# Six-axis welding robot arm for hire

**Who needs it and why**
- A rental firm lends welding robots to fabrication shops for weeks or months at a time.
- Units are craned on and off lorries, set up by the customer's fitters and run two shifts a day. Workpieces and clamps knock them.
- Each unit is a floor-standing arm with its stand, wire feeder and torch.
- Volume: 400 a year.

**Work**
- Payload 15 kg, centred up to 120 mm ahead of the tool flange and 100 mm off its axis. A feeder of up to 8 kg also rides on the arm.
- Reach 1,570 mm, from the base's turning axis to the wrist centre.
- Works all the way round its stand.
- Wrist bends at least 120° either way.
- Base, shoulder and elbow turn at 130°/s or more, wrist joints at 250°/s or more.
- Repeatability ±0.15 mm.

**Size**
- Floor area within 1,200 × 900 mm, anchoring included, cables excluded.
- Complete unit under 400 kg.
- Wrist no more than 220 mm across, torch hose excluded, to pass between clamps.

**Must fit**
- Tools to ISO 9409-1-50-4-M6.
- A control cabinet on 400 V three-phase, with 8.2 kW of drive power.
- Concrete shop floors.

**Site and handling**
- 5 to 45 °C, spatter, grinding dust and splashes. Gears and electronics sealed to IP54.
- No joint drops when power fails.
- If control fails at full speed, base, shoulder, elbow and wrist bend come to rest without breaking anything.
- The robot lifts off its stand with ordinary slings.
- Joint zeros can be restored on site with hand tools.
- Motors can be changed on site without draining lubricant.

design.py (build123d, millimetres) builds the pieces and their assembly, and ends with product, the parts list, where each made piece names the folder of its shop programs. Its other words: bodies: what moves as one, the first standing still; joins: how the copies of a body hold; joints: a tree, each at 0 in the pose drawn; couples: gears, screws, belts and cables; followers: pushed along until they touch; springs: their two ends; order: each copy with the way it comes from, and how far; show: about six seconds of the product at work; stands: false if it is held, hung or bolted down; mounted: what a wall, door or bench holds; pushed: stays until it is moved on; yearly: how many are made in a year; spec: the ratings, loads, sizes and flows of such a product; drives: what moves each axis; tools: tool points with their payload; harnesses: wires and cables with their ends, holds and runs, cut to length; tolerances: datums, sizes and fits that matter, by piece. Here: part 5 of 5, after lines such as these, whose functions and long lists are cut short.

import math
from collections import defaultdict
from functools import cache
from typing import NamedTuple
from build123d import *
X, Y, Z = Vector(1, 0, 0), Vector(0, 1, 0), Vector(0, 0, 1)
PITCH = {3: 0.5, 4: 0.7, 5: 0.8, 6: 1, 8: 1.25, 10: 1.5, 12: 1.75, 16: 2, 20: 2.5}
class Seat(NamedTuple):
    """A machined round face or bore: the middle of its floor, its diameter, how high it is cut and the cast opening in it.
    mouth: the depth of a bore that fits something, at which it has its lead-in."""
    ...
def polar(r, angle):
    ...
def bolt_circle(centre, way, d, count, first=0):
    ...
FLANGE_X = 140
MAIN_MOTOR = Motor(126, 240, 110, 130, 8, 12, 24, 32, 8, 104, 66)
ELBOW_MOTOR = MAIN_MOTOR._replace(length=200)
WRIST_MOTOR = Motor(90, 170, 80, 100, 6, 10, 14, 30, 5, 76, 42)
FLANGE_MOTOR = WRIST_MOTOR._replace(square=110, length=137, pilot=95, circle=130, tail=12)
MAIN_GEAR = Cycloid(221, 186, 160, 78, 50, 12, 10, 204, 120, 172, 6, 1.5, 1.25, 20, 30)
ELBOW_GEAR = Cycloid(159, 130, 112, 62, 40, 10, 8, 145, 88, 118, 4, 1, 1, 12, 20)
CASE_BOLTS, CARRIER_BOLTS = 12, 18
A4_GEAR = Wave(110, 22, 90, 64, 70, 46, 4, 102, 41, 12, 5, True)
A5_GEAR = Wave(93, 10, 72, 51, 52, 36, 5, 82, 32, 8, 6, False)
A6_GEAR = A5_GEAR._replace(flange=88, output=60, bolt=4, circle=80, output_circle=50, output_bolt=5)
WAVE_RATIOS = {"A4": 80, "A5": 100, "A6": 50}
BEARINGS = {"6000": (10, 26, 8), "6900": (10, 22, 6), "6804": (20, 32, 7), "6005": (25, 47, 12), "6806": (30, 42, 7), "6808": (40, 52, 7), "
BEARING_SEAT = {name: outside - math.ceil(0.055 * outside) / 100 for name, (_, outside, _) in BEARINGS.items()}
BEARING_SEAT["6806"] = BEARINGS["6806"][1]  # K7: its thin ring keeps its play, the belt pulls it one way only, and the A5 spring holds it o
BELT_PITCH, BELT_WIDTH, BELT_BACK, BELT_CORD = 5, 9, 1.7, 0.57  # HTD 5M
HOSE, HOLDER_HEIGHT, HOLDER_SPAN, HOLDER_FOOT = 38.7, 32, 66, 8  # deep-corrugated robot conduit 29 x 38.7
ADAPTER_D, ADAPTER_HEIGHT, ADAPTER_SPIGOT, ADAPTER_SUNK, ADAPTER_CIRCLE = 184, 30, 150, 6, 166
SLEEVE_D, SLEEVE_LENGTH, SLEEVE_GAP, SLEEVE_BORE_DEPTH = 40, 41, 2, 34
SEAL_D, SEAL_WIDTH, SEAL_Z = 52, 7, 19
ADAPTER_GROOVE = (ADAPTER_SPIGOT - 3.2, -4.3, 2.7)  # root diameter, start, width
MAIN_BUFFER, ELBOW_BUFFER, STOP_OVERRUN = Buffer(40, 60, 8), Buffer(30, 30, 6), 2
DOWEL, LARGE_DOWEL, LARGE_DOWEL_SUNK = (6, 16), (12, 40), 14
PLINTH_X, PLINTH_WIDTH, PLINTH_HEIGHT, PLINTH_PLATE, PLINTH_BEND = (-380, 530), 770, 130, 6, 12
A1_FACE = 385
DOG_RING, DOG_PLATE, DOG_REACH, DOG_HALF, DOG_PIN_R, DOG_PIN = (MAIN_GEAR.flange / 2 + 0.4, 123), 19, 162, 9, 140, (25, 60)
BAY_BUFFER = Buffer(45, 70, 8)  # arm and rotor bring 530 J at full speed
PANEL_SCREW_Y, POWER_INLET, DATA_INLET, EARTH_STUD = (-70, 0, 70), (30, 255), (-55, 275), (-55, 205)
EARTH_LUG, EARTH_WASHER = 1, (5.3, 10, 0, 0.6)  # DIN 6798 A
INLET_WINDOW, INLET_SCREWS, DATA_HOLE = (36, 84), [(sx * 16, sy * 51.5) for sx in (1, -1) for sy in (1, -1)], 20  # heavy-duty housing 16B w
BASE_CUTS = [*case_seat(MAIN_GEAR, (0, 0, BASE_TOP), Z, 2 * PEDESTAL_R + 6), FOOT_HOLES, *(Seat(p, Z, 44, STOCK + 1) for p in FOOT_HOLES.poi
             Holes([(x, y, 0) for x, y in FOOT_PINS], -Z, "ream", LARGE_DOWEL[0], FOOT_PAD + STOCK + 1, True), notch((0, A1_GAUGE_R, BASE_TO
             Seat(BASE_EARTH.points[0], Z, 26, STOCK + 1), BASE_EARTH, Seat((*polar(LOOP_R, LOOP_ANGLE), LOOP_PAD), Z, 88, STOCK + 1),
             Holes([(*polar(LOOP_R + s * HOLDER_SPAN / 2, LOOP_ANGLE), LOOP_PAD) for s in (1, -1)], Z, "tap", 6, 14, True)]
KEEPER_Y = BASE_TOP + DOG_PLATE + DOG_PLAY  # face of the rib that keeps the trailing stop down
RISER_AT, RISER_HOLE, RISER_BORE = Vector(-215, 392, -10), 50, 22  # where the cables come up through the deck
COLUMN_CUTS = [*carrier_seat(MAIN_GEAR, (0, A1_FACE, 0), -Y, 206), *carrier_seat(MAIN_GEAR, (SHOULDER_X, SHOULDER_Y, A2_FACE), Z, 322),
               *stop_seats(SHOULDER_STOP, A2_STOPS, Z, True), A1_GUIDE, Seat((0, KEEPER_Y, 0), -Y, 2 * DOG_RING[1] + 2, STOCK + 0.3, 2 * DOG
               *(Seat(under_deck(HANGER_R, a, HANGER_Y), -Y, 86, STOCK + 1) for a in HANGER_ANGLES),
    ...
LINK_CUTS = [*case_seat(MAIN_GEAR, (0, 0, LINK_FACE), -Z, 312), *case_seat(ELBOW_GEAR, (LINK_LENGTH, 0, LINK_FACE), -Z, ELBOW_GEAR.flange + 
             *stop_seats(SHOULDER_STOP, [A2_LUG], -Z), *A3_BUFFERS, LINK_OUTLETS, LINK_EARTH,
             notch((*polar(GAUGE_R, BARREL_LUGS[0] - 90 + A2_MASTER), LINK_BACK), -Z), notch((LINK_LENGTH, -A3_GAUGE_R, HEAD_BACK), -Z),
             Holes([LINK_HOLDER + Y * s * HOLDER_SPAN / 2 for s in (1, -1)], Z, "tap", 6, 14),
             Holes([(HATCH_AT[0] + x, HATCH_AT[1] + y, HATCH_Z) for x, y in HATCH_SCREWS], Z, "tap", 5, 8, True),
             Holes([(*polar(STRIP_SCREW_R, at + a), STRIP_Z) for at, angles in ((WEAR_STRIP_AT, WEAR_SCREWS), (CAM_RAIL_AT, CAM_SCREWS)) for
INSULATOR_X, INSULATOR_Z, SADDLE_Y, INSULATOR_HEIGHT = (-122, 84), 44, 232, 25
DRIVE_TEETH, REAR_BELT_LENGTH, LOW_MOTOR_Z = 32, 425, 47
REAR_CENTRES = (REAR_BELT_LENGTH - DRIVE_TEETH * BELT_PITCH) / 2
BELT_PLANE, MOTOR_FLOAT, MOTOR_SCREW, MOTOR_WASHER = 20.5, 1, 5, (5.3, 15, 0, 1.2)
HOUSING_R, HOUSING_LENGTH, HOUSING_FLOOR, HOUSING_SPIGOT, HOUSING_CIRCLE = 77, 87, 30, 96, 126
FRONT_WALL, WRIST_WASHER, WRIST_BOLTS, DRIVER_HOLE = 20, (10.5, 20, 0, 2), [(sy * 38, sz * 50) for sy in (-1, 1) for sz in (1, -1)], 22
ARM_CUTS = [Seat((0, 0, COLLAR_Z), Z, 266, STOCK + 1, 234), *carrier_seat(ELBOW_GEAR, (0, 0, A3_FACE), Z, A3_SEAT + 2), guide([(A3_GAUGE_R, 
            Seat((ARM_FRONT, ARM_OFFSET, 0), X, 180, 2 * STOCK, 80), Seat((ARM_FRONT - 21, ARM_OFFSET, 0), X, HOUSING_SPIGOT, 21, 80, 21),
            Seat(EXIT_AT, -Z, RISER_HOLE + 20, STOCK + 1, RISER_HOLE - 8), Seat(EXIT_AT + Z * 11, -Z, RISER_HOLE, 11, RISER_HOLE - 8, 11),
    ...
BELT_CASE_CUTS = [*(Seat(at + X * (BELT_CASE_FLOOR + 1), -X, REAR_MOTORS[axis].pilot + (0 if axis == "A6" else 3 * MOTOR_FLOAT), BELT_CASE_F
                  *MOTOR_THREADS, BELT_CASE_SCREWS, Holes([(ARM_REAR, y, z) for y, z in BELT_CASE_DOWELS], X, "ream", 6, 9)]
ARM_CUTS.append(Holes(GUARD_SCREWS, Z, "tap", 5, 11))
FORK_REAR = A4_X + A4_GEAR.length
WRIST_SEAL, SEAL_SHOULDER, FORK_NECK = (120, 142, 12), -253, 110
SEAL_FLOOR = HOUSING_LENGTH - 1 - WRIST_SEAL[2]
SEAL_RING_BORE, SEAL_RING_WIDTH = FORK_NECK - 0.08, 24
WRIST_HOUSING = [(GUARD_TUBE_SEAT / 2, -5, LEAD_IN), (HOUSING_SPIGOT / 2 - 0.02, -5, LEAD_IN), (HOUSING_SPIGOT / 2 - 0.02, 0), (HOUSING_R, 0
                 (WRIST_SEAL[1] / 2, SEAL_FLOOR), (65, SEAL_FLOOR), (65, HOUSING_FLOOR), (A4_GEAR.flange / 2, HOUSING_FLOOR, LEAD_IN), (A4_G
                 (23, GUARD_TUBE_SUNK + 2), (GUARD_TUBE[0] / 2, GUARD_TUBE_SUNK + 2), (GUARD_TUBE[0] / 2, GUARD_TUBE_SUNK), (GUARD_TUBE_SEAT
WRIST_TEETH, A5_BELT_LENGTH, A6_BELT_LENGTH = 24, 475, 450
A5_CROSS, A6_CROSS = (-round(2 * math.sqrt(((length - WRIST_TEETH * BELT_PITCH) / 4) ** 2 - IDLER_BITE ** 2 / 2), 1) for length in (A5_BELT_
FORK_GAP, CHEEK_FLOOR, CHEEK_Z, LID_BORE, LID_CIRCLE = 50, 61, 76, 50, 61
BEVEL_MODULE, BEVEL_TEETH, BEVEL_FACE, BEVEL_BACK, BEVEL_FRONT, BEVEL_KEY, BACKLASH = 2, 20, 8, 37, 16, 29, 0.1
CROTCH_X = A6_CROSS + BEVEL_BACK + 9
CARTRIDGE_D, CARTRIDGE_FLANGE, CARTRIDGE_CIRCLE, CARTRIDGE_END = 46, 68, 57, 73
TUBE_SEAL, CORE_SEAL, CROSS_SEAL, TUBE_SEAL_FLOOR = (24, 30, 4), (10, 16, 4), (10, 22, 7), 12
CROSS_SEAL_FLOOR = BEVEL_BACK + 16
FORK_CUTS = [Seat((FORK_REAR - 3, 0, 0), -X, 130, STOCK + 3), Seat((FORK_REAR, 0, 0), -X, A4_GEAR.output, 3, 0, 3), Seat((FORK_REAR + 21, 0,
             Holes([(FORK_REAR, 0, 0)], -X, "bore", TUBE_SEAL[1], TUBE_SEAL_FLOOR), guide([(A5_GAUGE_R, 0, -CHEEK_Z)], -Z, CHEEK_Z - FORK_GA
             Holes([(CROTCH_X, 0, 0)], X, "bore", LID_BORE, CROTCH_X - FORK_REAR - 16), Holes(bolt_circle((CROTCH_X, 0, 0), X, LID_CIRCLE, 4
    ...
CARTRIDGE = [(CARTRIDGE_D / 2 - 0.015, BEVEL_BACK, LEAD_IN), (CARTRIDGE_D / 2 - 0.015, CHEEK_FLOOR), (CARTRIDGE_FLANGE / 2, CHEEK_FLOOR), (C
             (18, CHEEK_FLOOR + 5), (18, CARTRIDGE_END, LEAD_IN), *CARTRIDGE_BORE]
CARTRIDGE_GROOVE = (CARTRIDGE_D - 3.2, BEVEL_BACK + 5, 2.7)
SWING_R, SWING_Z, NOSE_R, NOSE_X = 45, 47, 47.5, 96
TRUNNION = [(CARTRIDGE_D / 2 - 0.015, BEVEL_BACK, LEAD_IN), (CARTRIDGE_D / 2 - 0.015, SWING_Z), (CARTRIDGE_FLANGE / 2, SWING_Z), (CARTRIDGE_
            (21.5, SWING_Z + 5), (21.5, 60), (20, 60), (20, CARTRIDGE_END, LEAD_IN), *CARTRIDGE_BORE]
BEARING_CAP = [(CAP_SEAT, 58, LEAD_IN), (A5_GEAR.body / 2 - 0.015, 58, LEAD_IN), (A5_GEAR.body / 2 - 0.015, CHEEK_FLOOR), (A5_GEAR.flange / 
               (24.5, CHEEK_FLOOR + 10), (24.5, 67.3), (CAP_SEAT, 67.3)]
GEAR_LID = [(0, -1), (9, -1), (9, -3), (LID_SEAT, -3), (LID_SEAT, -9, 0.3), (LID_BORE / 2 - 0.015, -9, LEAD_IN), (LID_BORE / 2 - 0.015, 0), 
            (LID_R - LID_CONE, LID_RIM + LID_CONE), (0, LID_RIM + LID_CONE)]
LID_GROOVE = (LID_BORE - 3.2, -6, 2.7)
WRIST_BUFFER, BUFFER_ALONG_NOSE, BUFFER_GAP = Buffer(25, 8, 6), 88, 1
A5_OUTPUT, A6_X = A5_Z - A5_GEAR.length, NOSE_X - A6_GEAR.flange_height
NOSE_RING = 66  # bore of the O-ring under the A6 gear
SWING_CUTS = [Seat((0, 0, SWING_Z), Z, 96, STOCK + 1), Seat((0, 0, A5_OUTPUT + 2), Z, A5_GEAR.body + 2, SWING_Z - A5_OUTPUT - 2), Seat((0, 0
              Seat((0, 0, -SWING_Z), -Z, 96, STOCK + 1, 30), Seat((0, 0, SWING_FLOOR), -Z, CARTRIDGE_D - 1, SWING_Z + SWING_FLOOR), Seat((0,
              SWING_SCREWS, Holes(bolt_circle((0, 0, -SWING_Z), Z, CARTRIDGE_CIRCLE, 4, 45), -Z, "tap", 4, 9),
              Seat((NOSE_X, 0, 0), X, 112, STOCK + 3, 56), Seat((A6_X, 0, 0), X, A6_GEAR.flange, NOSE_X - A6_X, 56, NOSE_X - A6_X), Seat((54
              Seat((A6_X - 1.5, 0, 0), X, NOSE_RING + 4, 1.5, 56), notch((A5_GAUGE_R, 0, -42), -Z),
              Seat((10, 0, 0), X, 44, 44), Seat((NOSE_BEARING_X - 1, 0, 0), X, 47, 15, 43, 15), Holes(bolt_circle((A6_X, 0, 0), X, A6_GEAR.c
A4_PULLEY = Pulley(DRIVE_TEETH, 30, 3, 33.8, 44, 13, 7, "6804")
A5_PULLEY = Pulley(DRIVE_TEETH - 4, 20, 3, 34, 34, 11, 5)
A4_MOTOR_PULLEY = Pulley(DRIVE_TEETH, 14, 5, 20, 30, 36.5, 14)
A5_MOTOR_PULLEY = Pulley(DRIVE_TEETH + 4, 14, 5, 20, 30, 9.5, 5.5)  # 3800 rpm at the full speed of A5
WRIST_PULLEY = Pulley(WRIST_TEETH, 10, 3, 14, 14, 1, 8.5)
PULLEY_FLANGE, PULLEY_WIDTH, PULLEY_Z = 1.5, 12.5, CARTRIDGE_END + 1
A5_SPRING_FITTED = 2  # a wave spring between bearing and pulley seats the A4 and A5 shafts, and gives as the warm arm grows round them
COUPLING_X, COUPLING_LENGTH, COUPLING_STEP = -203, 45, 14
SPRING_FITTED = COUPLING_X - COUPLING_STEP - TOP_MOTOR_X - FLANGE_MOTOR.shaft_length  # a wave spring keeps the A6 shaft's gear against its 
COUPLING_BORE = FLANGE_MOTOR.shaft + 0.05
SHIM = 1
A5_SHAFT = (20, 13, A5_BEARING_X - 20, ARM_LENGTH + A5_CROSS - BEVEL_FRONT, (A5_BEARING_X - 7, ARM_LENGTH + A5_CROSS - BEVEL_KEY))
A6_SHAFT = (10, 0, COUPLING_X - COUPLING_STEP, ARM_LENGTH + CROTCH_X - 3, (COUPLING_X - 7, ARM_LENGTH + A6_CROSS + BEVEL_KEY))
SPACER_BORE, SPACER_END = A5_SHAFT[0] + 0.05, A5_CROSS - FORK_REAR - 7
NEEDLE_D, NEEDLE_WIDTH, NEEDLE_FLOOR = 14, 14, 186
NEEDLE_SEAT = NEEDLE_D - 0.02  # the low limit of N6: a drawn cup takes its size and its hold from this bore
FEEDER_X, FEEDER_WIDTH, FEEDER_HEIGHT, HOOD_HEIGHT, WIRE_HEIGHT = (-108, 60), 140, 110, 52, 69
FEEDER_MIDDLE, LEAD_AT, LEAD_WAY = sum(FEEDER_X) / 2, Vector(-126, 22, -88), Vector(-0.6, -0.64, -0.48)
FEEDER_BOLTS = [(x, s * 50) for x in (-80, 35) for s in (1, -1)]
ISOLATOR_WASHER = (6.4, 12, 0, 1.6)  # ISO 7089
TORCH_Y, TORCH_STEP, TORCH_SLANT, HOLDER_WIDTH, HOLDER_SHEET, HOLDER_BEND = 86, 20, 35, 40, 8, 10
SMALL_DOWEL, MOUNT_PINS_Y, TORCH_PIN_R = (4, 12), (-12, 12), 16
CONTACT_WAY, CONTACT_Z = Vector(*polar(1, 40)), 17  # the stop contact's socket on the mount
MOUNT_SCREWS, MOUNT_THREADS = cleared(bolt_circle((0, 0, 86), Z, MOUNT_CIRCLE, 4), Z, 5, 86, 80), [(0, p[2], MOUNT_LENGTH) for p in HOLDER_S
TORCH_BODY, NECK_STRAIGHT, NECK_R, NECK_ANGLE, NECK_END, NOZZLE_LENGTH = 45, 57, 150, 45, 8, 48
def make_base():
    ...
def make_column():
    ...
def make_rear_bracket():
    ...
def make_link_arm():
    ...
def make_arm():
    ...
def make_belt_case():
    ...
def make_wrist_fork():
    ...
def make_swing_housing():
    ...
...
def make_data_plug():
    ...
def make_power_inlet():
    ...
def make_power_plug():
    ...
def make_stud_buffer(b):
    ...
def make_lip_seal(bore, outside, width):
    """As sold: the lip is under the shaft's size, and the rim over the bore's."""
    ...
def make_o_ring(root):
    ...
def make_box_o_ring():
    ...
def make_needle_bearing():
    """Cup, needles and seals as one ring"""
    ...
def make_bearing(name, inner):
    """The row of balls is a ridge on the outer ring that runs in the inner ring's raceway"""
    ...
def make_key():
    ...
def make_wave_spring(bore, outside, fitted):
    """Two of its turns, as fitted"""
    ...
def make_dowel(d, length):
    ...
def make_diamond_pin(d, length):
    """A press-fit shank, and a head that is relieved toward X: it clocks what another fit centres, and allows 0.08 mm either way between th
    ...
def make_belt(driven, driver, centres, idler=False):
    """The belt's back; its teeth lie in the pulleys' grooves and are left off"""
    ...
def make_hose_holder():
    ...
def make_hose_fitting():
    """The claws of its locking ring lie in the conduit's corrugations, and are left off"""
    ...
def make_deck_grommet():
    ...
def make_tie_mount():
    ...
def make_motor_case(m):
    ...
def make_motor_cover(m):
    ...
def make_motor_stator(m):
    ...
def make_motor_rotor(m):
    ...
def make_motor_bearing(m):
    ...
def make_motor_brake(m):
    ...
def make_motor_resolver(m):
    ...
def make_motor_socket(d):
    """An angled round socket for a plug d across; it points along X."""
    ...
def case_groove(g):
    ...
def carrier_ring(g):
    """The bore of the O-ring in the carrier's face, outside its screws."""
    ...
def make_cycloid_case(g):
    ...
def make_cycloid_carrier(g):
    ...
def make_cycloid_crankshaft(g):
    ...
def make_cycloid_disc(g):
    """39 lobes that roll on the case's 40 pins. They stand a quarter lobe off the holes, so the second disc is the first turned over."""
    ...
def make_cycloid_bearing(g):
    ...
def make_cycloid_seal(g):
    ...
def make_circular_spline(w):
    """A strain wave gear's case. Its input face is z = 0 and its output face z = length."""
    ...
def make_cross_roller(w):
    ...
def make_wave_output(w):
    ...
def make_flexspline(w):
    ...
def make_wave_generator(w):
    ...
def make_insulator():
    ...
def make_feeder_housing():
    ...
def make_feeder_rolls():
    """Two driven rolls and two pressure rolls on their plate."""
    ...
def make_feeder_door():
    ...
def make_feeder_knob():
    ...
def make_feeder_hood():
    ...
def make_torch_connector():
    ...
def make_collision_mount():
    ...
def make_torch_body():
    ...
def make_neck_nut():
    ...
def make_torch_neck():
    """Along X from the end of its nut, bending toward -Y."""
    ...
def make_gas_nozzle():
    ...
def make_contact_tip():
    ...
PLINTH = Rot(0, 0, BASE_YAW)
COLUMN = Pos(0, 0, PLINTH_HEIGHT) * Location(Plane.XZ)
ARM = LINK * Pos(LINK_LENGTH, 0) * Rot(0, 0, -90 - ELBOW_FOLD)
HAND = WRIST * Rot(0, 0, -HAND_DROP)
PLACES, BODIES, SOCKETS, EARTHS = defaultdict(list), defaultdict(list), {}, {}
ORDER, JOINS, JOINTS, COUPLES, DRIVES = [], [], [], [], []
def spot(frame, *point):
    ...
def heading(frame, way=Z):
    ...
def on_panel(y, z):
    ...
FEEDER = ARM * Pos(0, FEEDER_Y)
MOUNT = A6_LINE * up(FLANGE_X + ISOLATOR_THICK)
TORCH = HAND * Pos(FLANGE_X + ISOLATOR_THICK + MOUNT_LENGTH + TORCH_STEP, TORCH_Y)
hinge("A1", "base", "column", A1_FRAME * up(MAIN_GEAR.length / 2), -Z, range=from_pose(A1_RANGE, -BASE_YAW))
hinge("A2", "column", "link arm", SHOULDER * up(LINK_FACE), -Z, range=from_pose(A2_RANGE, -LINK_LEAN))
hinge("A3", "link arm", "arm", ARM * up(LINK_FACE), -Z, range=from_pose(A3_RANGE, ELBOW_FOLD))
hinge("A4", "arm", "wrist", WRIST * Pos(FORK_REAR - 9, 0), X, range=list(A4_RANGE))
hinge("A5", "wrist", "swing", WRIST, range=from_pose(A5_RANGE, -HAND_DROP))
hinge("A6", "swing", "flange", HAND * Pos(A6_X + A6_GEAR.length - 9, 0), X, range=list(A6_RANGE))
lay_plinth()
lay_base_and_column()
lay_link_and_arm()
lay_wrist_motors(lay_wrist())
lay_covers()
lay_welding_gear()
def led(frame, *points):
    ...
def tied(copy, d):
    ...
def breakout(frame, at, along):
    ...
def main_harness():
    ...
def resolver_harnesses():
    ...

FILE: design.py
def laid(start, end, *cables):
    """Each of cables is (kind, diameter, amps)."""
    return [{"kind": kind, "d": d, "from": start, "to": end, "amps": amps} for kind, d, amps in cables]


def lead(name, cables, start, end, length, points, **more):
    return {"name": name, "ends": {"a": start, "b": end}, "runs": [{"via": ["a", length, *points, "b"], **more}], "cables": laid("a", "b", *cables)}


def fitted(copy, frame, at, out):
    return {"on": copy, "by": "fitting", "at": spot(frame, *at), "out": heading(frame, out)}


def goes_on(body, frame, at, out):
    return {"by": "open", "body": body, "at": spot(frame, *at), "out": heading(frame, Vector(out).normalized())}


def welding_harnesses():
    rear, front = FEEDER_X
    package = [*[("torsion-rated robot cable, welding core 25 mm2", 10, 68)] * 4, ("PU hose 10x6 for the shielding gas", 10, 0), ("torsion-rated robot cable for feeder and stop contact", 6, 2.5)]
    liner, air = ("PA hose 12x5 for the welding wire", 12, 0), ("PU hose 6x4 for the air that blows the nozzle clean", 6, 0)
    torch = lead("Torch hose", [*package, air, liner], fitted("Connector ring-1", FEEDER, (front + 118, WIRE_HEIGHT, 0), X), fitted("Torch body-1", TORCH, (-TORCH_BODY, 0, 0), -X), 1300,
                 led(ARM, (262, 295, 45), (325, 170, 180), (405, 35, 315), (520, -25, 365), (628, 10, 285), (720, 85, 105)), cover="sleeve")
    contact = lead("Contact lead", [("ready-made sensor cable 2x0.25", 4, 0.1)], {**fitted("Torch body-1", TORCH, (-27, 0, 18), Z), "by": "lead"},
                   {**fitted("Collision mount-1", MOUNT, CONTACT_WAY * 40 + Z * CONTACT_Z, CONTACT_WAY), "by": "M8 3"}, 120, [])
    # The wire hose leaves the lead's sleeve short of the feeder, and loops to its rear inlet.
    # The lead's slack for A2 and A3 stands on the far side of the tower. From a tie there it crosses behind the A1 motor, below the sweep of the wrist motors
    # Past the deck the lead stays outside the circle of the base's plugs, and goes on over the floor to the welding set. Its slack there is left out, so its end goes round with A1
    upper = led(COLUMN, (-500, 1350, -265), (-560, 1080, -435), (-335, 750, -400), (-50, 640, -210))
    across = led(COLUMN, (-85, 425, -120), (-135, 490, -50), (-125, 590, 50), (-90, 624, 135), (-115, 545, 205))
    lower = led(COLUMN, (-330, 345, 250), (-405, 210, 365), (-480, 70, 490))
    supply = {"name": "Welding lead",
              "ends": {"a": fitted("Feeder housing-1", FEEDER, LEAD_AT, LEAD_WAY), "wire inlet": fitted("Feeder housing-1", FEEDER, (rear - 24, WIRE_HEIGHT, 0), -X),
                       "b": goes_on("column", COLUMN, (-560, 18 - PLINTH_HEIGHT, 670), (0.4, 0.6, -0.7))},
              "holds": {"branch": breakout(ARM, (-178, 210, -140), (-0.4, -0.75, -0.52)), "box": tied(4, 32.7), "cheek": tied(5, 32.7)},
              "runs": [{"via": ["a", 108, "branch", 1550, *upper, "cheek", 690, *across, "box", 825, *lower, "b"], "cover": "sleeve"},
                       {"via": ["wire inlet", 800, *led(ARM, (-280, 345, 0), (-410, 335, -5), (-470, 285, -60), (-420, 250, -150), (-290, 270, -170), (-200, 285, -125)), "branch"], "cover": "sleeve"}],
              "cables": [*laid("a", "b", *package, air), *laid("wire inlet", "b", liner)]}
    return [torch, contact, supply]


def cabinet_leads():
    power, data = on_panel(*POWER_INLET), on_panel(*DATA_INLET)
    return [lead("Motor lead", [("ready-made motor cable", 24, 6.5)], {"on": "Power inlet-1", "drawn": "Power plug-1", "by": "heavy-duty 40", "at": spot(power, 0, -71, 54), "out": heading(power, -Y), "amps": 16},
                 goes_on("base", PLINTH, (-640, 30, 13), X), 470, led(PLINTH, (-420, 30, 130))),
            lead("Data lead", [("ready-made signal cable", 8, 0.5)], {"on": "Data inlet-1", "drawn": "Data plug-1", "by": "M23 8", "at": spot(data, 0, 0, 70), "out": heading(data)},
                 goes_on("base", PLINTH, (-640, -20, 5), X), 610, led(PLINTH, (-412, -54, 370), (-415, -45, 200), (-430, -35, 40)))]


if __name__ == "__main__":
    def copies(name, piece):
        return [place * piece for place in PLACES[name]]

    assembly = Compound(children=[
        *copies("Plinth top", make_plinth_top()),  # Plinth top
        *copies("Plinth beam", make_plinth_beam()),  # Plinth beam
        *copies("Plinth rib", make_plinth_rib()),  # Plinth rib
        *copies("Plinth end", make_plinth_end()),  # Plinth end
        *copies("Anchor lug", make_anchor_lug()),  # Anchor lug
        *copies("Gusset", make_gusset()),  # Gusset
        *copies("Floor anchor", make_floor_anchor()),  # Floor anchor
        *copies("Main reducer case", make_cycloid_case(MAIN_GEAR)),  # Main reducer case
        *copies("Main reducer carrier", make_cycloid_carrier(MAIN_GEAR)),  # Main reducer carrier
        *copies("Main reducer seal", make_cycloid_seal(MAIN_GEAR)),  # Main reducer seal
        *copies("Main reducer bearing", make_cycloid_bearing(MAIN_GEAR)),  # Main reducer bearing
        *copies("Main reducer crankshaft", make_cycloid_crankshaft(MAIN_GEAR)),  # Main reducer crankshaft
        *copies("Main reducer disc", make_cycloid_disc(MAIN_GEAR)),  # Main reducer disc
        *copies("Main reducer O-ring", make_o_ring(case_groove(MAIN_GEAR)[0])),  # Main reducer O-ring
        *copies("Main carrier O-ring", make_o_ring(carrier_ring(MAIN_GEAR) + 0.4)),  # Main carrier O-ring
        *copies("Cap screw M10x40", make_cap_screw(10, 40)),  # Cap screw M10x40
        *copies("Base", make_base()),  # Base
        *copies("Foot washer", ring(21, 37, 0, 3)),  # Foot washer
        *copies("Foot bolt", make_foot_bolt()),  # Foot bolt
        *copies("Grease plug", make_set_screw(8, 8)),  # Grease plug
        *copies("Trailing stop", make_trailing_stop()),  # Trailing stop
        *copies("Stop pin", make_dowel(*DOG_PIN)),  # Stop pin
        *copies("Cap screw M8x30", make_cap_screw(8, 30)),  # Cap screw M8x30
        *copies("Stop buffer", make_stud_buffer(BAY_BUFFER)),  # Stop buffer
        *copies("Cap screw M8x25", make_cap_screw(8, 25)),  # Cap screw M8x25
        *copies("Hose holder", make_hose_holder()),  # Hose holder
        *copies("Cap screw M6x20", make_cap_screw(6, 20)),  # Cap screw M6x20
        *copies("Connector panel", make_connector_panel()),  # Connector panel
        *copies("Power inlet", make_power_inlet()),  # Power inlet
        *copies("Cap screw M4x10", make_cap_screw(4, 10)),  # Cap screw M4x10
        *copies("Data inlet", make_data_inlet()),  # Data inlet
        *copies("Inlet nut", make_inlet_nut()),  # Inlet nut
        *copies("Earth lock washer", ring(*EARTH_WASHER)),  # Earth lock washer
        *copies("Earth screw", make_cap_screw(5, 10)),  # Earth screw
        *copies("Button screw M5x12", make_button_screw(12)),  # Button screw M5x12
        *copies("Column", make_column()),  # Column
        *copies("Large dowel", make_dowel(*LARGE_DOWEL)),  # Large dowel
        *copies("Shoulder stop", make_shoulder_stop()),  # Shoulder stop
        *copies("Shoulder buffer", make_stud_buffer(MAIN_BUFFER)),  # Shoulder buffer
        *copies("Cap screw M10x45", make_cap_screw(10, 45)),  # Cap screw M10x45
        *copies("Gauge cartridge", make_gauge_cartridge()),  # Gauge cartridge
        *copies("Thread plug", make_set_screw(16, 12)),  # Thread plug
        *copies("Filler nipple", make_filler_nipple()),  # Filler nipple
        *copies("Filler cap", make_filler_cap()),  # Filler cap
        *copies("Motor adapter", make_motor_adapter()),  # Motor adapter
        *copies("Pinion seal", make_lip_seal(SLEEVE_D, SEAL_D, SEAL_WIDTH)),  # Pinion seal
        *copies("Main pinion", make_main_pinion()),  # Main pinion
        *copies("Main clamp ring", make_main_clamp_ring()),  # Main clamp ring
        *copies("Cap screw M10x35", make_cap_screw(10, 35)),  # Cap screw M10x35
        *copies("Grease nipple", make_grease_nipple()),  # Grease nipple
        *copies("Adapter O-ring", make_o_ring(ADAPTER_GROOVE[0])),  # Adapter O-ring
        *copies("Main motor case", make_motor_case(MAIN_MOTOR)),  # Main motor case
        *copies("Main motor rotor", make_motor_rotor(MAIN_MOTOR)),  # Main motor rotor
        *copies("Main motor stator", make_motor_stator(MAIN_MOTOR)),  # Main motor stator
        *copies("Main motor brake", make_motor_brake(MAIN_MOTOR)),  # Main motor brake
        *copies("Main motor resolver", make_motor_resolver(MAIN_MOTOR)),  # Main motor resolver
        *copies("Main motor cover", make_motor_cover(MAIN_MOTOR)),  # Main motor cover
        *copies("Main motor bearing", make_motor_bearing(MAIN_MOTOR)),  # Main motor bearing
        *copies("Main motor power socket", make_motor_socket(28)),  # Main motor power socket
        *copies("Main motor signal socket", make_motor_socket(22)),  # Main motor signal socket
        *copies("Set screw M4x3", make_set_screw(4, 3)),  # Set screw M4x3
        *copies("Set screw M4x5", make_set_screw(4, 5)),  # Set screw M4x5
        *copies("Rear bracket", make_rear_bracket()),  # Rear bracket
        *copies("Cable gland", make_cable_gland()),  # Cable gland
        *copies("Deck grommet", make_deck_grommet()),  # Deck grommet
        *copies("Tie mount", make_tie_mount()),  # Tie mount
        *copies("Socket foot", make_socket_foot()),  # Socket foot
        *copies("Deck hose socket", make_deck_hose_socket()),  # Deck hose socket
        *copies("Socket flange", make_socket_flange()),  # Socket flange
        *copies("Hose fitting", make_hose_fitting()),  # Hose fitting
        *copies("Cap screw M5x10", make_cap_screw(5, 10)),  # Cap screw M5x10
        *copies("Cap screw M6x16", make_cap_screw(6, 16)),  # Cap screw M6x16
        *copies("Elbow reducer case", make_cycloid_case(ELBOW_GEAR)),  # Elbow reducer case
        *copies("Elbow reducer carrier", make_cycloid_carrier(ELBOW_GEAR)),  # Elbow reducer carrier
        *copies("Elbow reducer seal", make_cycloid_seal(ELBOW_GEAR)),  # Elbow reducer seal
        *copies("Elbow reducer bearing", make_cycloid_bearing(ELBOW_GEAR)),  # Elbow reducer bearing
        *copies("Elbow reducer crankshaft", make_cycloid_crankshaft(ELBOW_GEAR)),  # Elbow reducer crankshaft
        *copies("Elbow reducer disc", make_cycloid_disc(ELBOW_GEAR)),  # Elbow reducer disc
        *copies("Elbow reducer O-ring", make_o_ring(case_groove(ELBOW_GEAR)[0])),  # Elbow reducer O-ring
        *copies("Elbow carrier O-ring", make_o_ring(carrier_ring(ELBOW_GEAR) + 0.4)),  # Elbow carrier O-ring
        *copies("Cap screw M8x35", make_cap_screw(8, 35)),  # Cap screw M8x35
        *copies("Link arm", make_link_arm()),  # Link arm
        *copies("Wear strip", make_wear_strip()),  # Wear strip
        *copies("Cam rail", make_cam_rail()),  # Cam rail
        *copies("Hose guard", make_hose_guard()),  # Hose guard
        *copies("Guard rail", make_guard_rail()),  # Guard rail
        *copies("Arm", make_arm()),  # Arm
        *copies("Elbow buffer", make_stud_buffer(ELBOW_BUFFER)),  # Elbow buffer
        *copies("Elbow clamp ring", make_elbow_clamp_ring()),  # Elbow clamp ring
        *copies("Cap screw M5x16", make_cap_screw(5, 16)),  # Cap screw M5x16
        *copies("Elbow pinion", make_elbow_pinion()),  # Elbow pinion
        *copies("Elbow motor case", make_motor_case(ELBOW_MOTOR)),  # Elbow motor case
        *copies("Elbow motor rotor", make_motor_rotor(ELBOW_MOTOR)),  # Elbow motor rotor
        *copies("Elbow motor stator", make_motor_stator(ELBOW_MOTOR)),  # Elbow motor stator
        *copies("Elbow motor brake", make_motor_brake(ELBOW_MOTOR)),  # Elbow motor brake
        *copies("Elbow motor resolver", make_motor_resolver(ELBOW_MOTOR)),  # Elbow motor resolver
        *copies("Elbow motor cover", make_motor_cover(ELBOW_MOTOR)),  # Elbow motor cover
        *copies("Elbow motor bearing", make_motor_bearing(ELBOW_MOTOR)),  # Elbow motor bearing
        *copies("Elbow motor power socket", make_motor_socket(28)),  # Elbow motor power socket
        *copies("Elbow motor signal socket", make_motor_socket(22)),  # Elbow motor signal socket
        *copies("Wrist housing", make_wrist_housing()),  # Wrist housing
        *copies("Wrist seal", make_lip_seal(*WRIST_SEAL)),  # Wrist seal
        *copies("Wrist fork", make_wrist_fork()),  # Wrist fork
        *copies("Seal ring", make_seal_ring()),  # Seal ring
        *copies("Tube seal", make_lip_seal(*TUBE_SEAL)),  # Tube seal
        *copies("Wrist washer", ring(*WRIST_WASHER)),  # Wrist washer
        *copies("Guard tube", make_guard_tube()),  # Guard tube
        *copies("Arm grommet", make_deck_grommet()),  # Arm grommet
        *copies("A4 flexspline", make_flexspline(A4_GEAR)),  # A4 flexspline
        *copies("A4 wave generator", make_wave_generator(A4_GEAR)),  # A4 wave generator
        *copies("A4 circular spline", make_circular_spline(A4_GEAR)),  # A4 circular spline
        *copies("A4 crossed-roller bearing", make_cross_roller(A4_GEAR)),  # A4 crossed-roller bearing
        *copies("A4 gear output", make_wave_output(A4_GEAR)),  # A4 gear output
        *copies("Cap screw M4x30", make_cap_screw(4, 30)),  # Cap screw M4x30
        *copies("Bearing 6804 inner ring", make_bearing("6804", inner=True)),  # Bearing 6804 inner ring
        *copies("Bearing 6804 outer ring", make_bearing("6804", inner=False)),  # Bearing 6804 outer ring
        *copies("Fork clamp ring", make_fork_clamp_ring()),  # Fork clamp ring
        *copies("Cap screw M5x30", make_cap_screw(5, 30)),  # Cap screw M5x30
        *copies("A4 pulley", make_a4_pulley()),  # A4 pulley
        *copies("A5 pulley", make_a5_pulley()),  # A5 pulley
        *copies("A5 shaft", make_a5_shaft()),  # A5 shaft
        *copies("Needle bearing", make_needle_bearing()),  # Needle bearing
        *copies("Core seal", make_lip_seal(*CORE_SEAL)),  # Core seal
        *copies("Hollow bevel gear", make_hollow_bevel_gear()),  # Hollow bevel gear
        *copies("Bevel gear", make_bevel_gear()),  # Bevel gear
        *copies("Gear lid", make_gear_lid()),  # Gear lid
        *copies("Wrist buffer", make_stud_buffer(WRIST_BUFFER)),  # Wrist buffer
        *copies("A4 shaft", make_a4_shaft()),  # A4 shaft
        *copies("Key", make_key()),  # Key
        *copies("Bearing 6806 inner ring", make_bearing("6806", inner=True)),  # Bearing 6806 inner ring
        *copies("Bearing 6806 outer ring", make_bearing("6806", inner=False)),  # Bearing 6806 outer ring
        *copies("Shaft spacer", make_shaft_spacer()),  # Shaft spacer
        *copies("Bearing 6900 inner ring", make_bearing("6900", inner=True)),  # Bearing 6900 inner ring
        *copies("Bearing 6900 outer ring", make_bearing("6900", inner=False)),  # Bearing 6900 outer ring
        *copies("A6 shaft", make_a6_shaft()),  # A6 shaft
        *copies("Lid O-ring", make_o_ring(LID_GROOVE[0])),  # Lid O-ring
        *copies("Swing housing", make_swing_housing()),  # Swing housing
        *copies("Swing clamp ring", make_swing_clamp_ring()),  # Swing clamp ring
        *copies("Long bevel gear", make_long_bevel_gear()),  # Long bevel gear
        *copies("Trunnion", make_trunnion()),  # Trunnion
        *copies("Cross shaft", make_cross_shaft()),  # Cross shaft
        *copies("Cross shaft seal", make_lip_seal(*CROSS_SEAL)),  # Cross shaft seal
        *copies("Cartridge O-ring", make_o_ring(CARTRIDGE_GROOVE[0])),  # Cartridge O-ring
        *copies("Nose O-ring", make_o_ring(NOSE_RING + 0.4)),  # Nose O-ring
        *copies("Oil plug", make_set_screw(10, 8)),  # Oil plug
        *copies("Bearing 6000 inner ring", make_bearing("6000", inner=True)),  # Bearing 6000 inner ring
        *copies("Bearing 6000 outer ring", make_bearing("6000", inner=False)),  # Bearing 6000 outer ring
        *copies("Shim ring", ring(10.1, 14, 0, PULLEY_Z - CARTRIDGE_END)),  # Shim ring
        *copies("Gear shim", ring(10.1, 14, 0, SHIM)),  # Gear shim
        *copies("Hollow gear shim", ring(20.1, 28, 0, SHIM)),  # Hollow gear shim
        *copies("Bearing cap", make_bearing_cap()),  # Bearing cap
        *copies("A5 flexspline", make_flexspline(A5_GEAR)),  # A5 flexspline
        *copies("A5 wave generator", make_wave_generator(A5_GEAR)),  # A5 wave generator
        *copies("A5 circular spline", make_circular_spline(A5_GEAR)),  # A5 circular spline
        *copies("A5 crossed-roller bearing", make_cross_roller(A5_GEAR)),  # A5 crossed-roller bearing
        *copies("A5 gear output", make_wave_output(A5_GEAR)),  # A5 gear output
        *copies("Cap screw M5x20", make_cap_screw(5, 20)),  # Cap screw M5x20
        *copies("Cap screw M4x12", make_cap_screw(4, 12)),  # Cap screw M4x12
        *copies("Bearing 6808 inner ring", make_bearing("6808", inner=True)),  # Bearing 6808 inner ring
        *copies("Bearing 6808 outer ring", make_bearing("6808", inner=False)),  # Bearing 6808 outer ring
        *copies("A6 flexspline", make_flexspline(A6_GEAR)),  # A6 flexspline
        *copies("A6 wave generator", make_wave_generator(A6_GEAR)),  # A6 wave generator
        *copies("A6 circular spline", make_circular_spline(A6_GEAR)),  # A6 circular spline
        *copies("A6 crossed-roller bearing", make_cross_roller(A6_GEAR)),  # A6 crossed-roller bearing
        *copies("A6 gear output", make_wave_output(A6_GEAR)),  # A6 gear output
        *copies("Bearing 6005 inner ring", make_bearing("6005", inner=True)),  # Bearing 6005 inner ring
        *copies("Bearing 6005 outer ring", make_bearing("6005", inner=False)),  # Bearing 6005 outer ring
        *copies("Cap screw M4x20", make_cap_screw(4, 20)),  # Cap screw M4x20
        *copies("Tool flange", make_tool_flange()),  # Tool flange
        *copies("Cartridge", make_cartridge()),  # Cartridge
        *copies("Wrist pulley", make_wrist_pulley()),  # Wrist pulley
        *copies("Set screw M4x10", make_set_screw(4, 10)),  # Set screw M4x10
        *copies("Idler eccentric", make_idler_eccentric()),  # Idler eccentric

        *copies("A5 wrist belt", make_belt(WRIST_PULLEY, WRIST_PULLEY, -A5_CROSS, idler=True)),  # A5 wrist belt
        *copies("Bearing 6001 inner ring", make_bearing("6001", inner=True)),  # Bearing 6001 inner ring
        *copies("Bearing 6001 outer ring", make_bearing("6001", inner=False)),  # Bearing 6001 outer ring
        *copies("Cap screw M5x35", make_cap_screw(5, 35)),  # Cap screw M5x35
        *copies("Wrist cover", make_wrist_cover()),  # Wrist cover
        *copies("Cap screw M4x16", make_cap_screw(4, 16)),  # Cap screw M4x16
        *copies("A6 wrist belt", make_belt(WRIST_PULLEY, WRIST_PULLEY, -A6_CROSS, idler=True)),  # A6 wrist belt
        *copies("Coupling", make_coupling()),  # Coupling
        *copies("A5 wave spring", make_wave_spring(20, 24, A5_SPRING_FITTED)),  # A5 wave spring
        *copies("Wave spring", make_wave_spring(10, 14, SPRING_FITTED)),  # Wave spring
        *copies("A4 motor belt", make_belt(A4_PULLEY, A4_MOTOR_PULLEY, REAR_CENTRES)),  # A4 motor belt
        *copies("A5 motor belt", make_belt(A5_PULLEY, A5_MOTOR_PULLEY, REAR_CENTRES)),  # A5 motor belt
        *copies("A4 motor pulley", make_a4_motor_pulley()),  # A4 motor pulley
        *copies("Wrist motor case", make_motor_case(WRIST_MOTOR)),  # Wrist motor case
        *copies("Wrist motor rotor", make_motor_rotor(WRIST_MOTOR)),  # Wrist motor rotor
        *copies("Wrist motor stator", make_motor_stator(WRIST_MOTOR)),  # Wrist motor stator
        *copies("Wrist motor brake", make_motor_brake(WRIST_MOTOR)),  # Wrist motor brake
        *copies("Wrist motor resolver", make_motor_resolver(WRIST_MOTOR)),  # Wrist motor resolver
        *copies("Wrist motor cover", make_motor_cover(WRIST_MOTOR)),  # Wrist motor cover
        *copies("Wrist motor bearing", make_motor_bearing(WRIST_MOTOR)),  # Wrist motor bearing
        *copies("Wrist motor power socket", make_motor_socket(22)),  # Wrist motor power socket
        *copies("Wrist motor signal socket", make_motor_socket(22)),  # Wrist motor signal socket
        *copies("A5 motor pulley", make_a5_motor_pulley()),  # A5 motor pulley
        *copies("Flange motor case", make_motor_case(FLANGE_MOTOR)),  # Flange motor case
        *copies("Flange motor rotor", make_motor_rotor(FLANGE_MOTOR)),  # Flange motor rotor
        *copies("Flange motor stator", make_motor_stator(FLANGE_MOTOR)),  # Flange motor stator
        *copies("Flange motor brake", make_motor_brake(FLANGE_MOTOR)),  # Flange motor brake
        *copies("Flange motor resolver", make_motor_resolver(FLANGE_MOTOR)),  # Flange motor resolver
        *copies("Flange motor cover", make_motor_cover(FLANGE_MOTOR)),  # Flange motor cover
        *copies("Flange motor bearing", make_motor_bearing(FLANGE_MOTOR)),  # Flange motor bearing
        *copies("Flange motor power socket", make_motor_socket(22)),  # Flange motor power socket
        *copies("Flange motor signal socket", make_motor_socket(22)),  # Flange motor signal socket
        *copies("Dowel", make_dowel(*DOWEL)),  # Dowel
        *copies("Diamond pin", make_diamond_pin(*DOWEL)),  # Diamond pin
        *copies("Belt case", make_belt_case()),  # Belt case
        *copies("Cap screw M6x70", make_cap_screw(6, 70)),  # Cap screw M6x70
        *copies("Motor washer", ring(*MOTOR_WASHER)),  # Motor washer
        *copies("Belt lid", make_belt_lid()),  # Belt lid
        *copies("Resolver box", make_resolver_box()),  # Resolver box
        *copies("Box O-ring", make_box_o_ring()),  # Box O-ring
        *copies("Resolver board", make_resolver_board()),  # Resolver board
        *copies("Cap screw M3x6", make_cap_screw(3, 6)),  # Cap screw M3x6
        *copies("Button screw M5x8", make_button_screw(8)),  # Button screw M5x8
        *copies("Link hatch", make_link_hatch()),  # Link hatch
        *copies("Arm hatch", make_link_hatch()),  # Arm hatch
        *copies("Drum half", make_drum_half()),  # Drum half
        *copies("Power plug", make_power_plug()),  # Power plug
        *copies("Data plug", make_data_plug()),  # Data plug
        *copies("Feeder housing", make_feeder_housing()),  # Feeder housing
        *copies("Feeder rolls", make_feeder_rolls()),  # Feeder rolls
        *copies("Feeder door", make_feeder_door()),  # Feeder door
        *copies("Feeder knob", make_feeder_knob()),  # Feeder knob
        *copies("Feeder hood", make_feeder_hood()),  # Feeder hood
        *copies("Feeder motor", ring(0, 76, -FEEDER_WIDTH / 2 - 30, -18)),  # Feeder motor
        *copies("Torch connector", make_torch_connector()),  # Torch connector
        *copies("Connector ring", ring(0, 36, 72, 86)),  # Connector ring
        *copies("Neck nut", make_neck_nut()),  # Neck nut
        *copies("Torch neck", make_torch_neck()),  # Torch neck
        *copies("Gas nozzle", make_gas_nozzle()),  # Gas nozzle
        *copies("Contact tip", make_contact_tip()),  # Contact tip
        *copies("Insulator", make_insulator()),  # Insulator
        *copies("Feeder plate", make_feeder_plate()),  # Feeder plate
        *copies("Cap screw M8x16", make_cap_screw(8, 16)),  # Cap screw M8x16
        *copies("Isolator", make_isolator()),  # Isolator
        *copies("Isolator washer", ring(*ISOLATOR_WASHER)),  # Isolator washer
        *copies("Collision mount", make_collision_mount()),  # Collision mount
        *copies("Small dowel", make_dowel(*SMALL_DOWEL)),  # Small dowel
        *copies("Small diamond pin", make_diamond_pin(*SMALL_DOWEL)),  # Small diamond pin
        *copies("Torch holder", make_torch_holder()),  # Torch holder
        *copies("Torch body", make_torch_body()),  # Torch body
    ])


# ================================================================ the product
ORANGE, RED, BLACK = "#ee8434 paint", "#c8262c paint", "#1c1c1e paint"
A356, BAR, PLATE, SHEET, SHAFT = "aluminium A356", "aluminium 6061-T6", "mild steel S235", "steel DC01", "hardened shaft steel"
MADE = {(PLATE, RED): ["Plinth top", "Plinth beam", "Plinth rib", "Plinth end", "Anchor lug", "Gusset"],
        ("cast iron", ORANGE): ["Base"],
        (A356, ORANGE): ["Column", "Rear bracket", "Link arm", "Arm", "Belt case", "Wrist fork", "Swing housing", "Wrist cover"],
        (A356, BLACK): ["Resolver box"],
        (PLATE, ORANGE): ["Connector panel", "Socket foot", "Deck hose socket", "Socket flange"],
        (SHEET, BLACK): ["Drum half", "Link hatch"],
        (SHEET, ORANGE): ["Belt lid"],
        ("aluminium 5052-H32", ORANGE): ["Hose guard", "Guard rail", "Cam rail"],
        ("aluminium 5052-H32", BLACK): ["Feeder plate"],
        (PLATE, "blackened steel"): ["Torch holder"],
        (BAR, ORANGE): ["Wrist housing", "Motor adapter"],
        (BAR, "aluminium"): ["Cartridge", "Bearing cap", "Gear lid", "Guard tube", "A4 pulley", "A5 pulley", "A4 motor pulley", "A5 motor pulley", "Wrist pulley"],
        ("steel C45", "blackened steel"): ["Shoulder stop", "Trunnion", "Coupling", "Idler eccentric"],
        ("wear steel 450 HB", "blackened steel"): ["Trailing stop", "Main clamp ring", "Elbow clamp ring", "Fork clamp ring", "Swing clamp ring"],
        ("stainless steel 420", "steel"): ["Seal ring"],
        ("alloy steel 42CrMo4", "blackened steel"): ["Tool flange"],
        ("case-hardening steel 16MnCr5", "steel"): ["Main pinion", "Elbow pinion", "Bevel gear", "Hollow bevel gear", "Long bevel gear", "Shaft spacer"],
        (SHAFT, "steel"): ["A4 shaft", "A5 shaft", "A6 shaft", "Cross shaft"],
        ("acetal (POM)", "black plastic"): ["Wear strip"],
        ("phenolic laminate", "black plastic"): ["Isolator"],
        ("FR4", "green plastic"): ["Resolver board"]}


def thread(d, start, way, length, male=False, pitch=0):
    return {"male": male, "d": d, "pitch": pitch or PITCH[d], "from": list(Vector(start)), "to": list(Vector(start) + way * length)}


def bought(name, material, finish, grams, *threads):
    return {"bought": name, "material": material, "finish": finish, "grams": round(grams, 1), **({"threads": list(threads)} if threads else {})}


def motor_pieces(kind, m, name, grams):
    parts = {"case": ("aluminium", "#26282c paint", 0.18), "cover": ("aluminium", "#26282c paint", 0.04), "stator": ("steel", "copper", 0.36), "rotor": ("steel", "steel", 0.23),
             "brake": ("steel", "blackened steel", 0.12), "resolver": ("steel", "brass", 0.03), "bearing": ("steel", "steel", 0.01),
             "power socket": ("zinc", "zinc steel", 0.012), "signal socket": ("zinc", "zinc steel", 0.008)}
    return {f"{kind} motor {part}": bought(name, material, finish, share * grams, *threads) for part, (material, finish, share, *threads) in parts.items()}


def cycloid_pieces(kind, g, name, grams):
    taps = [thread(g.bolt, p, Z, 2 * g.bolt - 1) for p in bolt_circle((0, 0, 0), Z, g.carrier_circle, CARRIER_BOLTS, 180 / CARRIER_BOLTS)]
    parts = {"case": ("steel", "blackened steel", 0.257), "carrier": ("steel", "steel", 0.4, *taps), "disc": ("steel", "steel", 0.09), "crankshaft": ("steel", "steel", 0.036),
             "bearing": ("steel", "chrome", 0.026), "seal": ("rubber FKM", "black rubber", 0.003)}
    return {**{f"{kind} reducer {part}": bought(name, material, finish, share * grams, *threads) for part, (material, finish, share, *threads) in parts.items()},
            f"{kind} reducer O-ring": bought(f"O-ring {g.body - 4} x 2 NBR", "rubber NBR", "black rubber", 2),
            f"{kind} carrier O-ring": bought(f"O-ring {carrier_ring(g)} x 2 NBR", "rubber NBR", "black rubber", 1.5)}


def wave_pieces(axis, w, size, grams):
    name = f"strain wave gear unit size {size}, ratio {WAVE_RATIOS[axis]}, {'hollow shaft' if w.hollow else 'input shaft'}, with crossed-roller bearing"
    taps = [thread(w.output_bolt, p, -Z, 12) for p in bolt_circle((0, 0, w.length), Z, w.output_circle, w.output_bolts, 22.5)]
    parts = {"circular spline": ("blackened steel", 0.58), "crossed-roller bearing": ("chrome", 0.018), "gear output": ("steel", 0.2, *taps), "flexspline": ("brass", 0.04), "wave generator": ("steel", 0.16)}
    return {f"{axis} {part}": bought(name, "steel", finish, share * grams, *threads) for part, (finish, share, *threads) in parts.items()}


def bore_fit(d):
    """A bearing's tight seat is drawn at the middle of its band. That in the arm begins where K7 does; it is milled, and has a wider one."""
    return [-0.018, 0.01] if d == BEARING_SEAT["6806"] else "JS6" if d in BEARING_SEAT.values() else "H7"


def cast_fits(cuts, *more):
    """The bores that take a bearing, a seal, or the spigot of a reducer, adapter or housing. Those that place a mitre gear's shaft are held in position too."""
    seats = [cut for cut in cuts if isinstance(cut, Seat) and cut.mouth]
    bores = [{"at": list(Vector(s.at) + s.way * s.mouth / 2), "d": s.d, "size": bore_fit(s.d), **({"position": 0.08} if s.d == CARTRIDGE_D else {})} for s in seats]
    return {"general": "ISO 2768-mK", "features": [*bores, *more]}


def turned_fits(bores, spigots=()):
    """Each bore and spigot is (diameter, a height on it)."""
    return {"general": "ISO 2768-mK", "features": [{"at": [0, 0, z], "d": d, "size": bore_fit(d) if (d, z) in bores else "js6"} for d, z in (*bores, *spigots)]}


def with_faces(fits, datum, *faces, band=0.05):
    """Adds plane faces, each given by a point on it, that are held to plus or minus band from the face on which the piece seats."""
    return {**fits, "datums": [list(datum)], "features": [*fits["features"], *({"at": list(at), "place": band} for at in faces)]}


def standard_part(name):
    """Screws and bearings are named for their size."""
    # Cap screws are class 10.9, every screw goes in with medium thread lock, and the bearings are sealed 2RS with C3 play
    kind, size = name.split()[0], name.split()[1 if name.startswith("Bearing") else 2]
    if size in ("6806", "6808"):
        return bought("sealed ball bearing {}-2RS {} x {} x {}".format(size, *BEARINGS[size]), "steel", "steel", BEARINGS[size][0] * 0.4)
    return {"bought": {"Cap": "ISO4762", "Button": "ISO7380", "Set": "ISO4026", "Bearing": "BEARING"}[kind] + " " + size}


FEEDER_NAME, NECK_NAME = "MIG feed unit for robots, four rolls, 42 V 100 W, with gas valve and Euro connector", "MIG torch neck 45 degrees, 350 A, keyed to its body, with nozzle and contact tip"
PIECES = {
    **{name: {"folder": name.lower().replace(" ", "_"), "material": material, "finish": finish} for (material, finish), names in MADE.items() for name in names},
    "Arm hatch": {"folder": "link_hatch", "material": SHEET, "finish": ORANGE},
    **{name: standard_part(name) for name in PLACES if name.startswith(("Cap screw", "Button screw", "Set screw", "Bearing 6"))},
    **motor_pieces("Main", MAIN_MOTOR, "AC servomotor 400 V 2.5 kW, 8 N m at 3000 rpm, with 7 V resolver of ratio 0.5, thermistor and 24 V brake 13 N m", 11000),
    **motor_pieces("Elbow", ELBOW_MOTOR, "AC servomotor 400 V 1.5 kW, 4.7 N m at 3000 rpm, with 7 V resolver of ratio 0.5, thermistor and 24 V brake 6.5 N m", 7500),
    **motor_pieces("Wrist", WRIST_MOTOR, "AC servomotor 400 V 0.6 kW, 1.4 N m at 4000 rpm, with 7 V resolver of ratio 0.5, thermistor and 24 V brake 2 N m", 3200),
    **motor_pieces("Flange", FLANGE_MOTOR, "AC servomotor 400 V 0.5 kW, short frame, 0.9 N m at 5200 rpm, with 7 V resolver of ratio 0.5, thermistor and 24 V brake 2 N m", 3800),
    **cycloid_pieces("Main", MAIN_GEAR, "two-stage cycloidal reducer size 125, ratio 120, 1225 N m, with main bearings", 13900),
    **cycloid_pieces("Elbow", ELBOW_GEAR, "two-stage cycloidal reducer size 42, ratio 120, 412 N m, with main bearings", 6300),
    **wave_pieces("A4", A4_GEAR, 25, 1900), **wave_pieces("A5", A5_GEAR, 20, 980), **wave_pieces("A6", A6_GEAR, 20, 980),
    "Foot bolt": {"bought": "ISO4017 M20x60"}, "Foot washer": {"bought": "ISO7089 M20"}, "Wrist washer": {"bought": "ISO7089 M10"}, "Isolator washer": {"bought": "ISO7089 M6"},
    **{name: {"bought": "ISO2338 {}x{}".format(*size)} for name, size in (("Dowel", DOWEL), ("Large dowel", LARGE_DOWEL), ("Small dowel", SMALL_DOWEL))},
    **{name: bought(f"ground diamond locating pin {d} x {length}, shank p6", "hardened steel", "steel", d * d * length / 220) for name, (d, length) in (("Diamond pin", DOWEL), ("Small diamond pin", SMALL_DOWEL))},
    "Stop pin": bought("hardened dowel pin ISO 8734 {} x {}".format(*DOG_PIN), "hardened steel", "steel", 228),
    "Motor washer": bought("large washer ISO 7093 M5", "steel", "zinc steel", 1.4),
    **{name: bought(f"taper plug DIN 906 M{d} x 1, sealant coated", "steel", "blackened steel", d / 4, thread(d, (0, 0, 0), -Z, 8, True, 1)) for name, d in (("Grease plug", 8), ("Oil plug", 10))},
    "Grease nipple": bought("grease nipple DIN 71412 A M8 x 1", "steel", "zinc steel", 4, thread(8, (0, 0, 0), -Z, 5.5, True, 1)),
    "Earth screw": {"bought": "ISO4762 M5x10"},
    "Earth lock washer": bought("serrated lock washer DIN 6798 A 5.3", "steel", "zinc steel", 0.2),
    "Floor anchor": bought("wedge anchor M16 with nut and washer", "steel", "blackened steel", 150),
    "Shim ring": bought("shim ring DIN 988 10 x 14 x 1", "steel", "steel", 0.6),
    **{name: bought(f"shim rings DIN 988 {size}, a pack of 0.5 to 1.5 picked at assembly", "steel", "steel", grams) for name, size, grams in (("Gear shim", "10 x 14", 0.6), ("Hollow gear shim", "20 x 28", 2.4))},
    "A5 wave spring": {**bought("crest-to-crest wave spring 24 x 20, free 3 mm, 50 N at 2 mm", "spring steel", "steel", 0.8), "flexible": True},
    "Wave spring": {**bought("crest-to-crest wave spring 14 x 10, free 5 mm, 30 N at 3 mm", "spring steel", "steel", 0.5), "flexible": True},
    **{f"{kind} buffer": bought(f"polyurethane buffer {b.d} x {b.length}, 95 Shore A, with stud M{b.stud}", "TPU", "black rubber", b.d ** 2 * b.length / 1000 + b.stud, thread(b.stud, (0, 0, 0), -Z, b.stud, True))
       for kind, b in (("Stop", BAY_BUFFER), ("Shoulder", MAIN_BUFFER), ("Elbow", ELBOW_BUFFER), ("Wrist", WRIST_BUFFER))},
    "Key": bought("parallel key DIN 6885 A 3 x 3 x 10", "steel", "steel", 0.7),
    "Needle bearing": bought("sealed drawn cup needle bearing HK1014-2RS 10 x 14 x 14", "steel", "steel", 4.6),
    **{name: bought("radial shaft seal {} x {} x {} FKM".format(*size), "rubber FKM", "black rubber", size[1] * size[2] / 40) for name, size in (("Tube seal", TUBE_SEAL), ("Core seal", CORE_SEAL), ("Cross shaft seal", CROSS_SEAL))},
    "Pinion seal": bought("radial shaft seal 40 x 52 x 7 FKM", "rubber FKM", "black rubber", 12), "Wrist seal": bought("radial shaft seal 120 x 142 x 12 NBR", "rubber NBR", "black rubber", 55),
    "Adapter O-ring": bought("O-ring 146 x 2 NBR", "rubber NBR", "black rubber", 2), "Lid O-ring": bought("O-ring 46 x 2 NBR", "rubber NBR", "black rubber", 0.6),
    **{f"{name} O-ring": bought(f"O-ring {bore} x 2 NBR", "rubber NBR", "black rubber", bore / 75) for name, bore in (("Cartridge", CARTRIDGE_D - 4), ("Nose", NOSE_RING), ("Box", 220))},
    **{name: bought(f"toothed belt HTD {length}-5M-{BELT_WIDTH}", "rubber CR", "black rubber", length / 28)
       for name, length in (("A4 motor belt", REAR_BELT_LENGTH), ("A5 motor belt", REAR_BELT_LENGTH), ("A5 wrist belt", A5_BELT_LENGTH), ("A6 wrist belt", A6_BELT_LENGTH))},
    "Hose holder": bought(f"ribbed clip with foot for robot conduit 29 x {HOSE}", "PA6", "black plastic", 30),
    "Hose fitting": bought(f"flanged fitting with locking ring for robot conduit 29 x {HOSE}", "PA6", "black plastic", 35),
    **{name: bought(f"split cable grommet {RISER_HOLE} x {RISER_BORE}", "rubber EPDM", "black rubber", 22) for name in ("Deck grommet", "Arm grommet")},
    "Tie mount": bought("screw-on cable tie mount", "PA6", "black plastic", 2),
    "Gauge cartridge": bought("mastering gauge cartridge M10 x 1", "steel", ORANGE, 40, thread(10, (0, 0, 0), -Z, 10, True, 1)),
    "Filler nipple": bought("button-head grease nipple DIN 3404 M16 x 1.5, head 22", "steel", "zinc steel", 42, thread(16, (0, 0, 0), -Z, 8, True, 1.5)),
    "Filler cap": bought("snap-on dust cap for a button-head nipple 22", "TPU", "#d8b830 plastic", 18),
    "Thread plug": bought("screw-in thread plug M16 with hexagon socket", "PA6", "black plastic", 2, thread(16, (0, 0, 0), -Z, 12, True)),
    "Cable gland": bought("cable gland M12 x 1.5", "brass", "chrome", 12, thread(12, (0, 0, 0), -Z, 8, True, 1.5)),
    "Power inlet": bought("heavy-duty panel socket 16B, 40 poles and earth, 500 V 16 A", "aluminium", "grey paint", 280), "Power plug": bought("heavy-duty plug hood 16B with locking clip", "aluminium", "dark grey paint", 420),
    "Data inlet": bought("panel socket M23, 8 poles", "brass", "chrome", 50, thread(DATA_HOLE, (0, 0, 0), -Z, 10, True, 1.5), thread(23, (0, 0, 8), Z, 12, True, 1)),
    "Data plug": bought("cable plug M23, 8 poles", "brass", "chrome", 110, thread(23, (0, 0, 8), Z, 12, pitch=1)),
    "Inlet nut": bought("lock nut M20 x 1.5", "brass", "chrome", 6, thread(DATA_HOLE, (0, 0, 0), Z, 4, pitch=1.5)),
    "Insulator": bought("stand-off insulator M8 x 25", "bakelite", "#b8323c plastic", 45, thread(8, (0, 0, 0), -Z, 10, True), thread(8, (0, 0, INSULATOR_HEIGHT), -Z, 14)),
    "Feeder housing": bought(FEEDER_NAME, "PA6-GF30", "#23262a plastic", 1900, *(thread(6, (x, 0, z), Y, 13) for x, z in FEEDER_BOLTS)),
    "Feeder door": bought(FEEDER_NAME, "aluminium", "#dfe3e8 paint", 140), "Feeder hood": bought(FEEDER_NAME, "PC", "#474f4b plastic", 330),
    "Feeder motor": bought(FEEDER_NAME, "steel", BLACK, 1700), "Feeder rolls": bought(FEEDER_NAME, "steel", "steel", 480), "Feeder knob": bought(FEEDER_NAME, "PA6", "#c04858 plastic", 20),
    "Torch connector": bought(FEEDER_NAME, "brass", "black plastic", 300), "Connector ring": bought(FEEDER_NAME, "aluminium", "white plastic", 30),
    "Collision mount": bought("torch collision mount with stop contact on an M8 socket", "aluminium", "aluminium", 950, *(thread(6, p, -Z, 14) for p in MOUNT_THREADS)),
    "Torch body": bought("MIG robot torch body 350 A", "brass", "#2a2a2c plastic", 420, thread(24, (0, 0, 0), Z, HOLDER_SHEET + 12, True, 1.5)),
    "Neck nut": bought(NECK_NAME, "brass", "chrome", 170, thread(24, (0, 0, 0), Z, 12.5, pitch=1.5)), "Torch neck": bought(NECK_NAME, "copper", "#3a3a3c plastic", 190),
    "Gas nozzle": bought(NECK_NAME, "copper", "zinc steel", 55), "Contact tip": bought(NECK_NAME, "copper", "copper", 22),
}

CARTRIDGE_BORES = [(BEARING_SEAT["6000"], BEVEL_BACK + 4), (BEARING_SEAT["6000"], CARTRIDGE_END - 4), (CROSS_SEAL[1], CROSS_SEAL_FLOOR - 3)]
TOLERANCES = {
    **{name: cast_fits(cuts) for name, cuts in (("Base", BASE_CUTS), ("Link arm", LINK_CUTS), ("Arm", ARM_CUTS), ("Belt case", BELT_CASE_CUTS[2:]))},
    "Column": with_faces(cast_fits(COLUMN_CUTS), (40, A1_FACE, 0), (0, KEEPER_Y, DOG_RING[1] - 6), band=0.15),
    "Trailing stop": with_faces(turned_fits([]), (0, DOG_RING[1] - 6, 0), (0, DOG_RING[1] - 6, DOG_PLATE)),
    # The faces that place a mitre gear add up to 0.3 either way at most, which its shims take up.
    "Wrist fork": with_faces(cast_fits(FORK_CUTS, {"at": [SEAL_SHOULDER - 10, 0, 0], "d": FORK_NECK, "size": "js7"}), (FORK_REAR, 30, 0),
                             (FORK_REAR + 7, 15.5, 0), (CROTCH_X, 32, 0), (A5_CROSS + 40, 0, CHEEK_FLOOR), (A6_CROSS + 40, 0, -CHEEK_FLOOR), band=0.1),
    "Swing housing": with_faces(cast_fits(SWING_CUTS), (0, 23, A5_OUTPUT), (0, 32, -SWING_Z), (A6_X, *polar(40, 22.5)), band=0.1),
    "Cartridge": with_faces(turned_fits(CARTRIDGE_BORES, [(2 * CARTRIDGE[0][0], CHEEK_FLOOR - 5)]), (32, 0, CHEEK_FLOOR), (12.2, 0, BEVEL_BACK + 8)),
    "Trunnion": with_faces(turned_fits(CARTRIDGE_BORES, [(2 * TRUNNION[0][0], BEVEL_BACK + 3), (BEARINGS["6808"][0], CARTRIDGE_END - 9)]), (32, 0, SWING_Z), (12.2, 0, BEVEL_BACK + 8)),
    "A5 shaft": {**turned_fits([]), "features": [{"at": [0, 0, A5_SHAFT[3] - NEEDLE_FLOOR + NEEDLE_WIDTH / 2], "d": NEEDLE_SEAT, "size": "H6"}]},
    "Shaft spacer": with_faces(turned_fits([]), (11, 0, SPACER_END), (11, 0, BEVEL_BACK)),
    "Bearing cap": turned_fits([(BEARING_SEAT["6808"], CHEEK_FLOOR + 2)], [(2 * BEARING_CAP[1][0], CHEEK_FLOOR - 1)]),
    "Gear lid": with_faces(turned_fits([(BEARING_SEAT["6900"], -6)], [(2 * GEAR_LID[5][0], -1.5)]), (32, 0, 0), (10, 0, -3)),
    "A4 pulley": turned_fits([(BEARING_SEAT["6804"], A4_PULLEY.hub_length + PULLEY_WIDTH - 2), (A4_PULLEY.bore, 3)]),
    "Wrist housing": turned_fits([(WRIST_SEAL[1], SEAL_FLOOR + 6), (A4_GEAR.flange, HOUSING_FLOOR - 2)], [(2 * WRIST_HOUSING[1][0], -2)]),
    "Motor adapter": turned_fits([(MAIN_MOTOR.pilot, ADAPTER_HEIGHT - 2), (SEAL_D, SEAL_Z + 3)]),
    "Seal ring": turned_fits([(SEAL_RING_BORE, SEAL_RING_WIDTH / 2)]),
    "Coupling": turned_fits([(COUPLING_BORE, COUPLING_LENGTH - 10), (A6_SHAFT[0], 3)]),
    "together": [["Arm", "Belt case"], ["Base", "Plinth beam"]]}

product = {
    "name": "Six-axis arc welding robot",
    "yearly": 400,
    "pieces": PIECES,
    "bodies": dict(BODIES),
    "joins": JOINS,  # the dowels are m6 in H7 holes, and are drawn at their nominal size
    "joints": JOINTS,
    "couples": COUPLES,
    "followers": [{"joint": "trailing stop", "between": ["Trailing stop-1", "Column-1"], "pushed": True}],
    "springs": [{"copy": f"{name}-1", **{end: [body, spot(PLACES[name][0], 0, 0, z)] for end, z in (("from", 0), ("to", fitted))}}
                for name, body, fitted in (("Wave spring", "A6 shaft", SPRING_FITTED), ("A5 wave spring", "A5 shaft", A5_SPRING_FITTED))],
    "drives": DRIVES,
    "tools": [{"on": "Tool flange-1", "at": spot(HAND, FLANGE_X, 0, 0), "payload_kg": 15}],
    "order": ORDER,
    "harnesses": [main_harness(), *resolver_harnesses(), *welding_harnesses(), *cabinet_leads()],
    "tolerances": TOLERANCES,
    "stands": False,
    "mounted": ["Plinth top-1", *(f"Floor anchor-{k}" for k in range(1, 5))],
    "show": [{"move": {"A1": -28, "A2": 62, "A3": -14, "A4": 20, "A5": 38, "A6": -35}, "seconds": 1.6},
             {"move": {"A1": 0, "A2": 54, "A3": 1, "A4": 0, "A5": 46, "A6": 0}, "seconds": 1.3, "steady": True},
             {"move": {"A1": 28, "A2": 62, "A3": -14, "A4": -20, "A5": 38, "A6": 35}, "seconds": 1.3, "steady": True},
             {"move": {"A1": 15, "A2": 88, "A3": -62, "A4": -35, "A5": 15, "A6": 60}, "seconds": 1},
             {"move": {"A1": 0, "A2": 0, "A3": 0, "A4": 0, "A5": 0, "A6": 0}, "seconds": 1.5}],
    "spec": {"grams": 222000 + 82000 + 9000, "volts": 400, "watts": 8200},
}
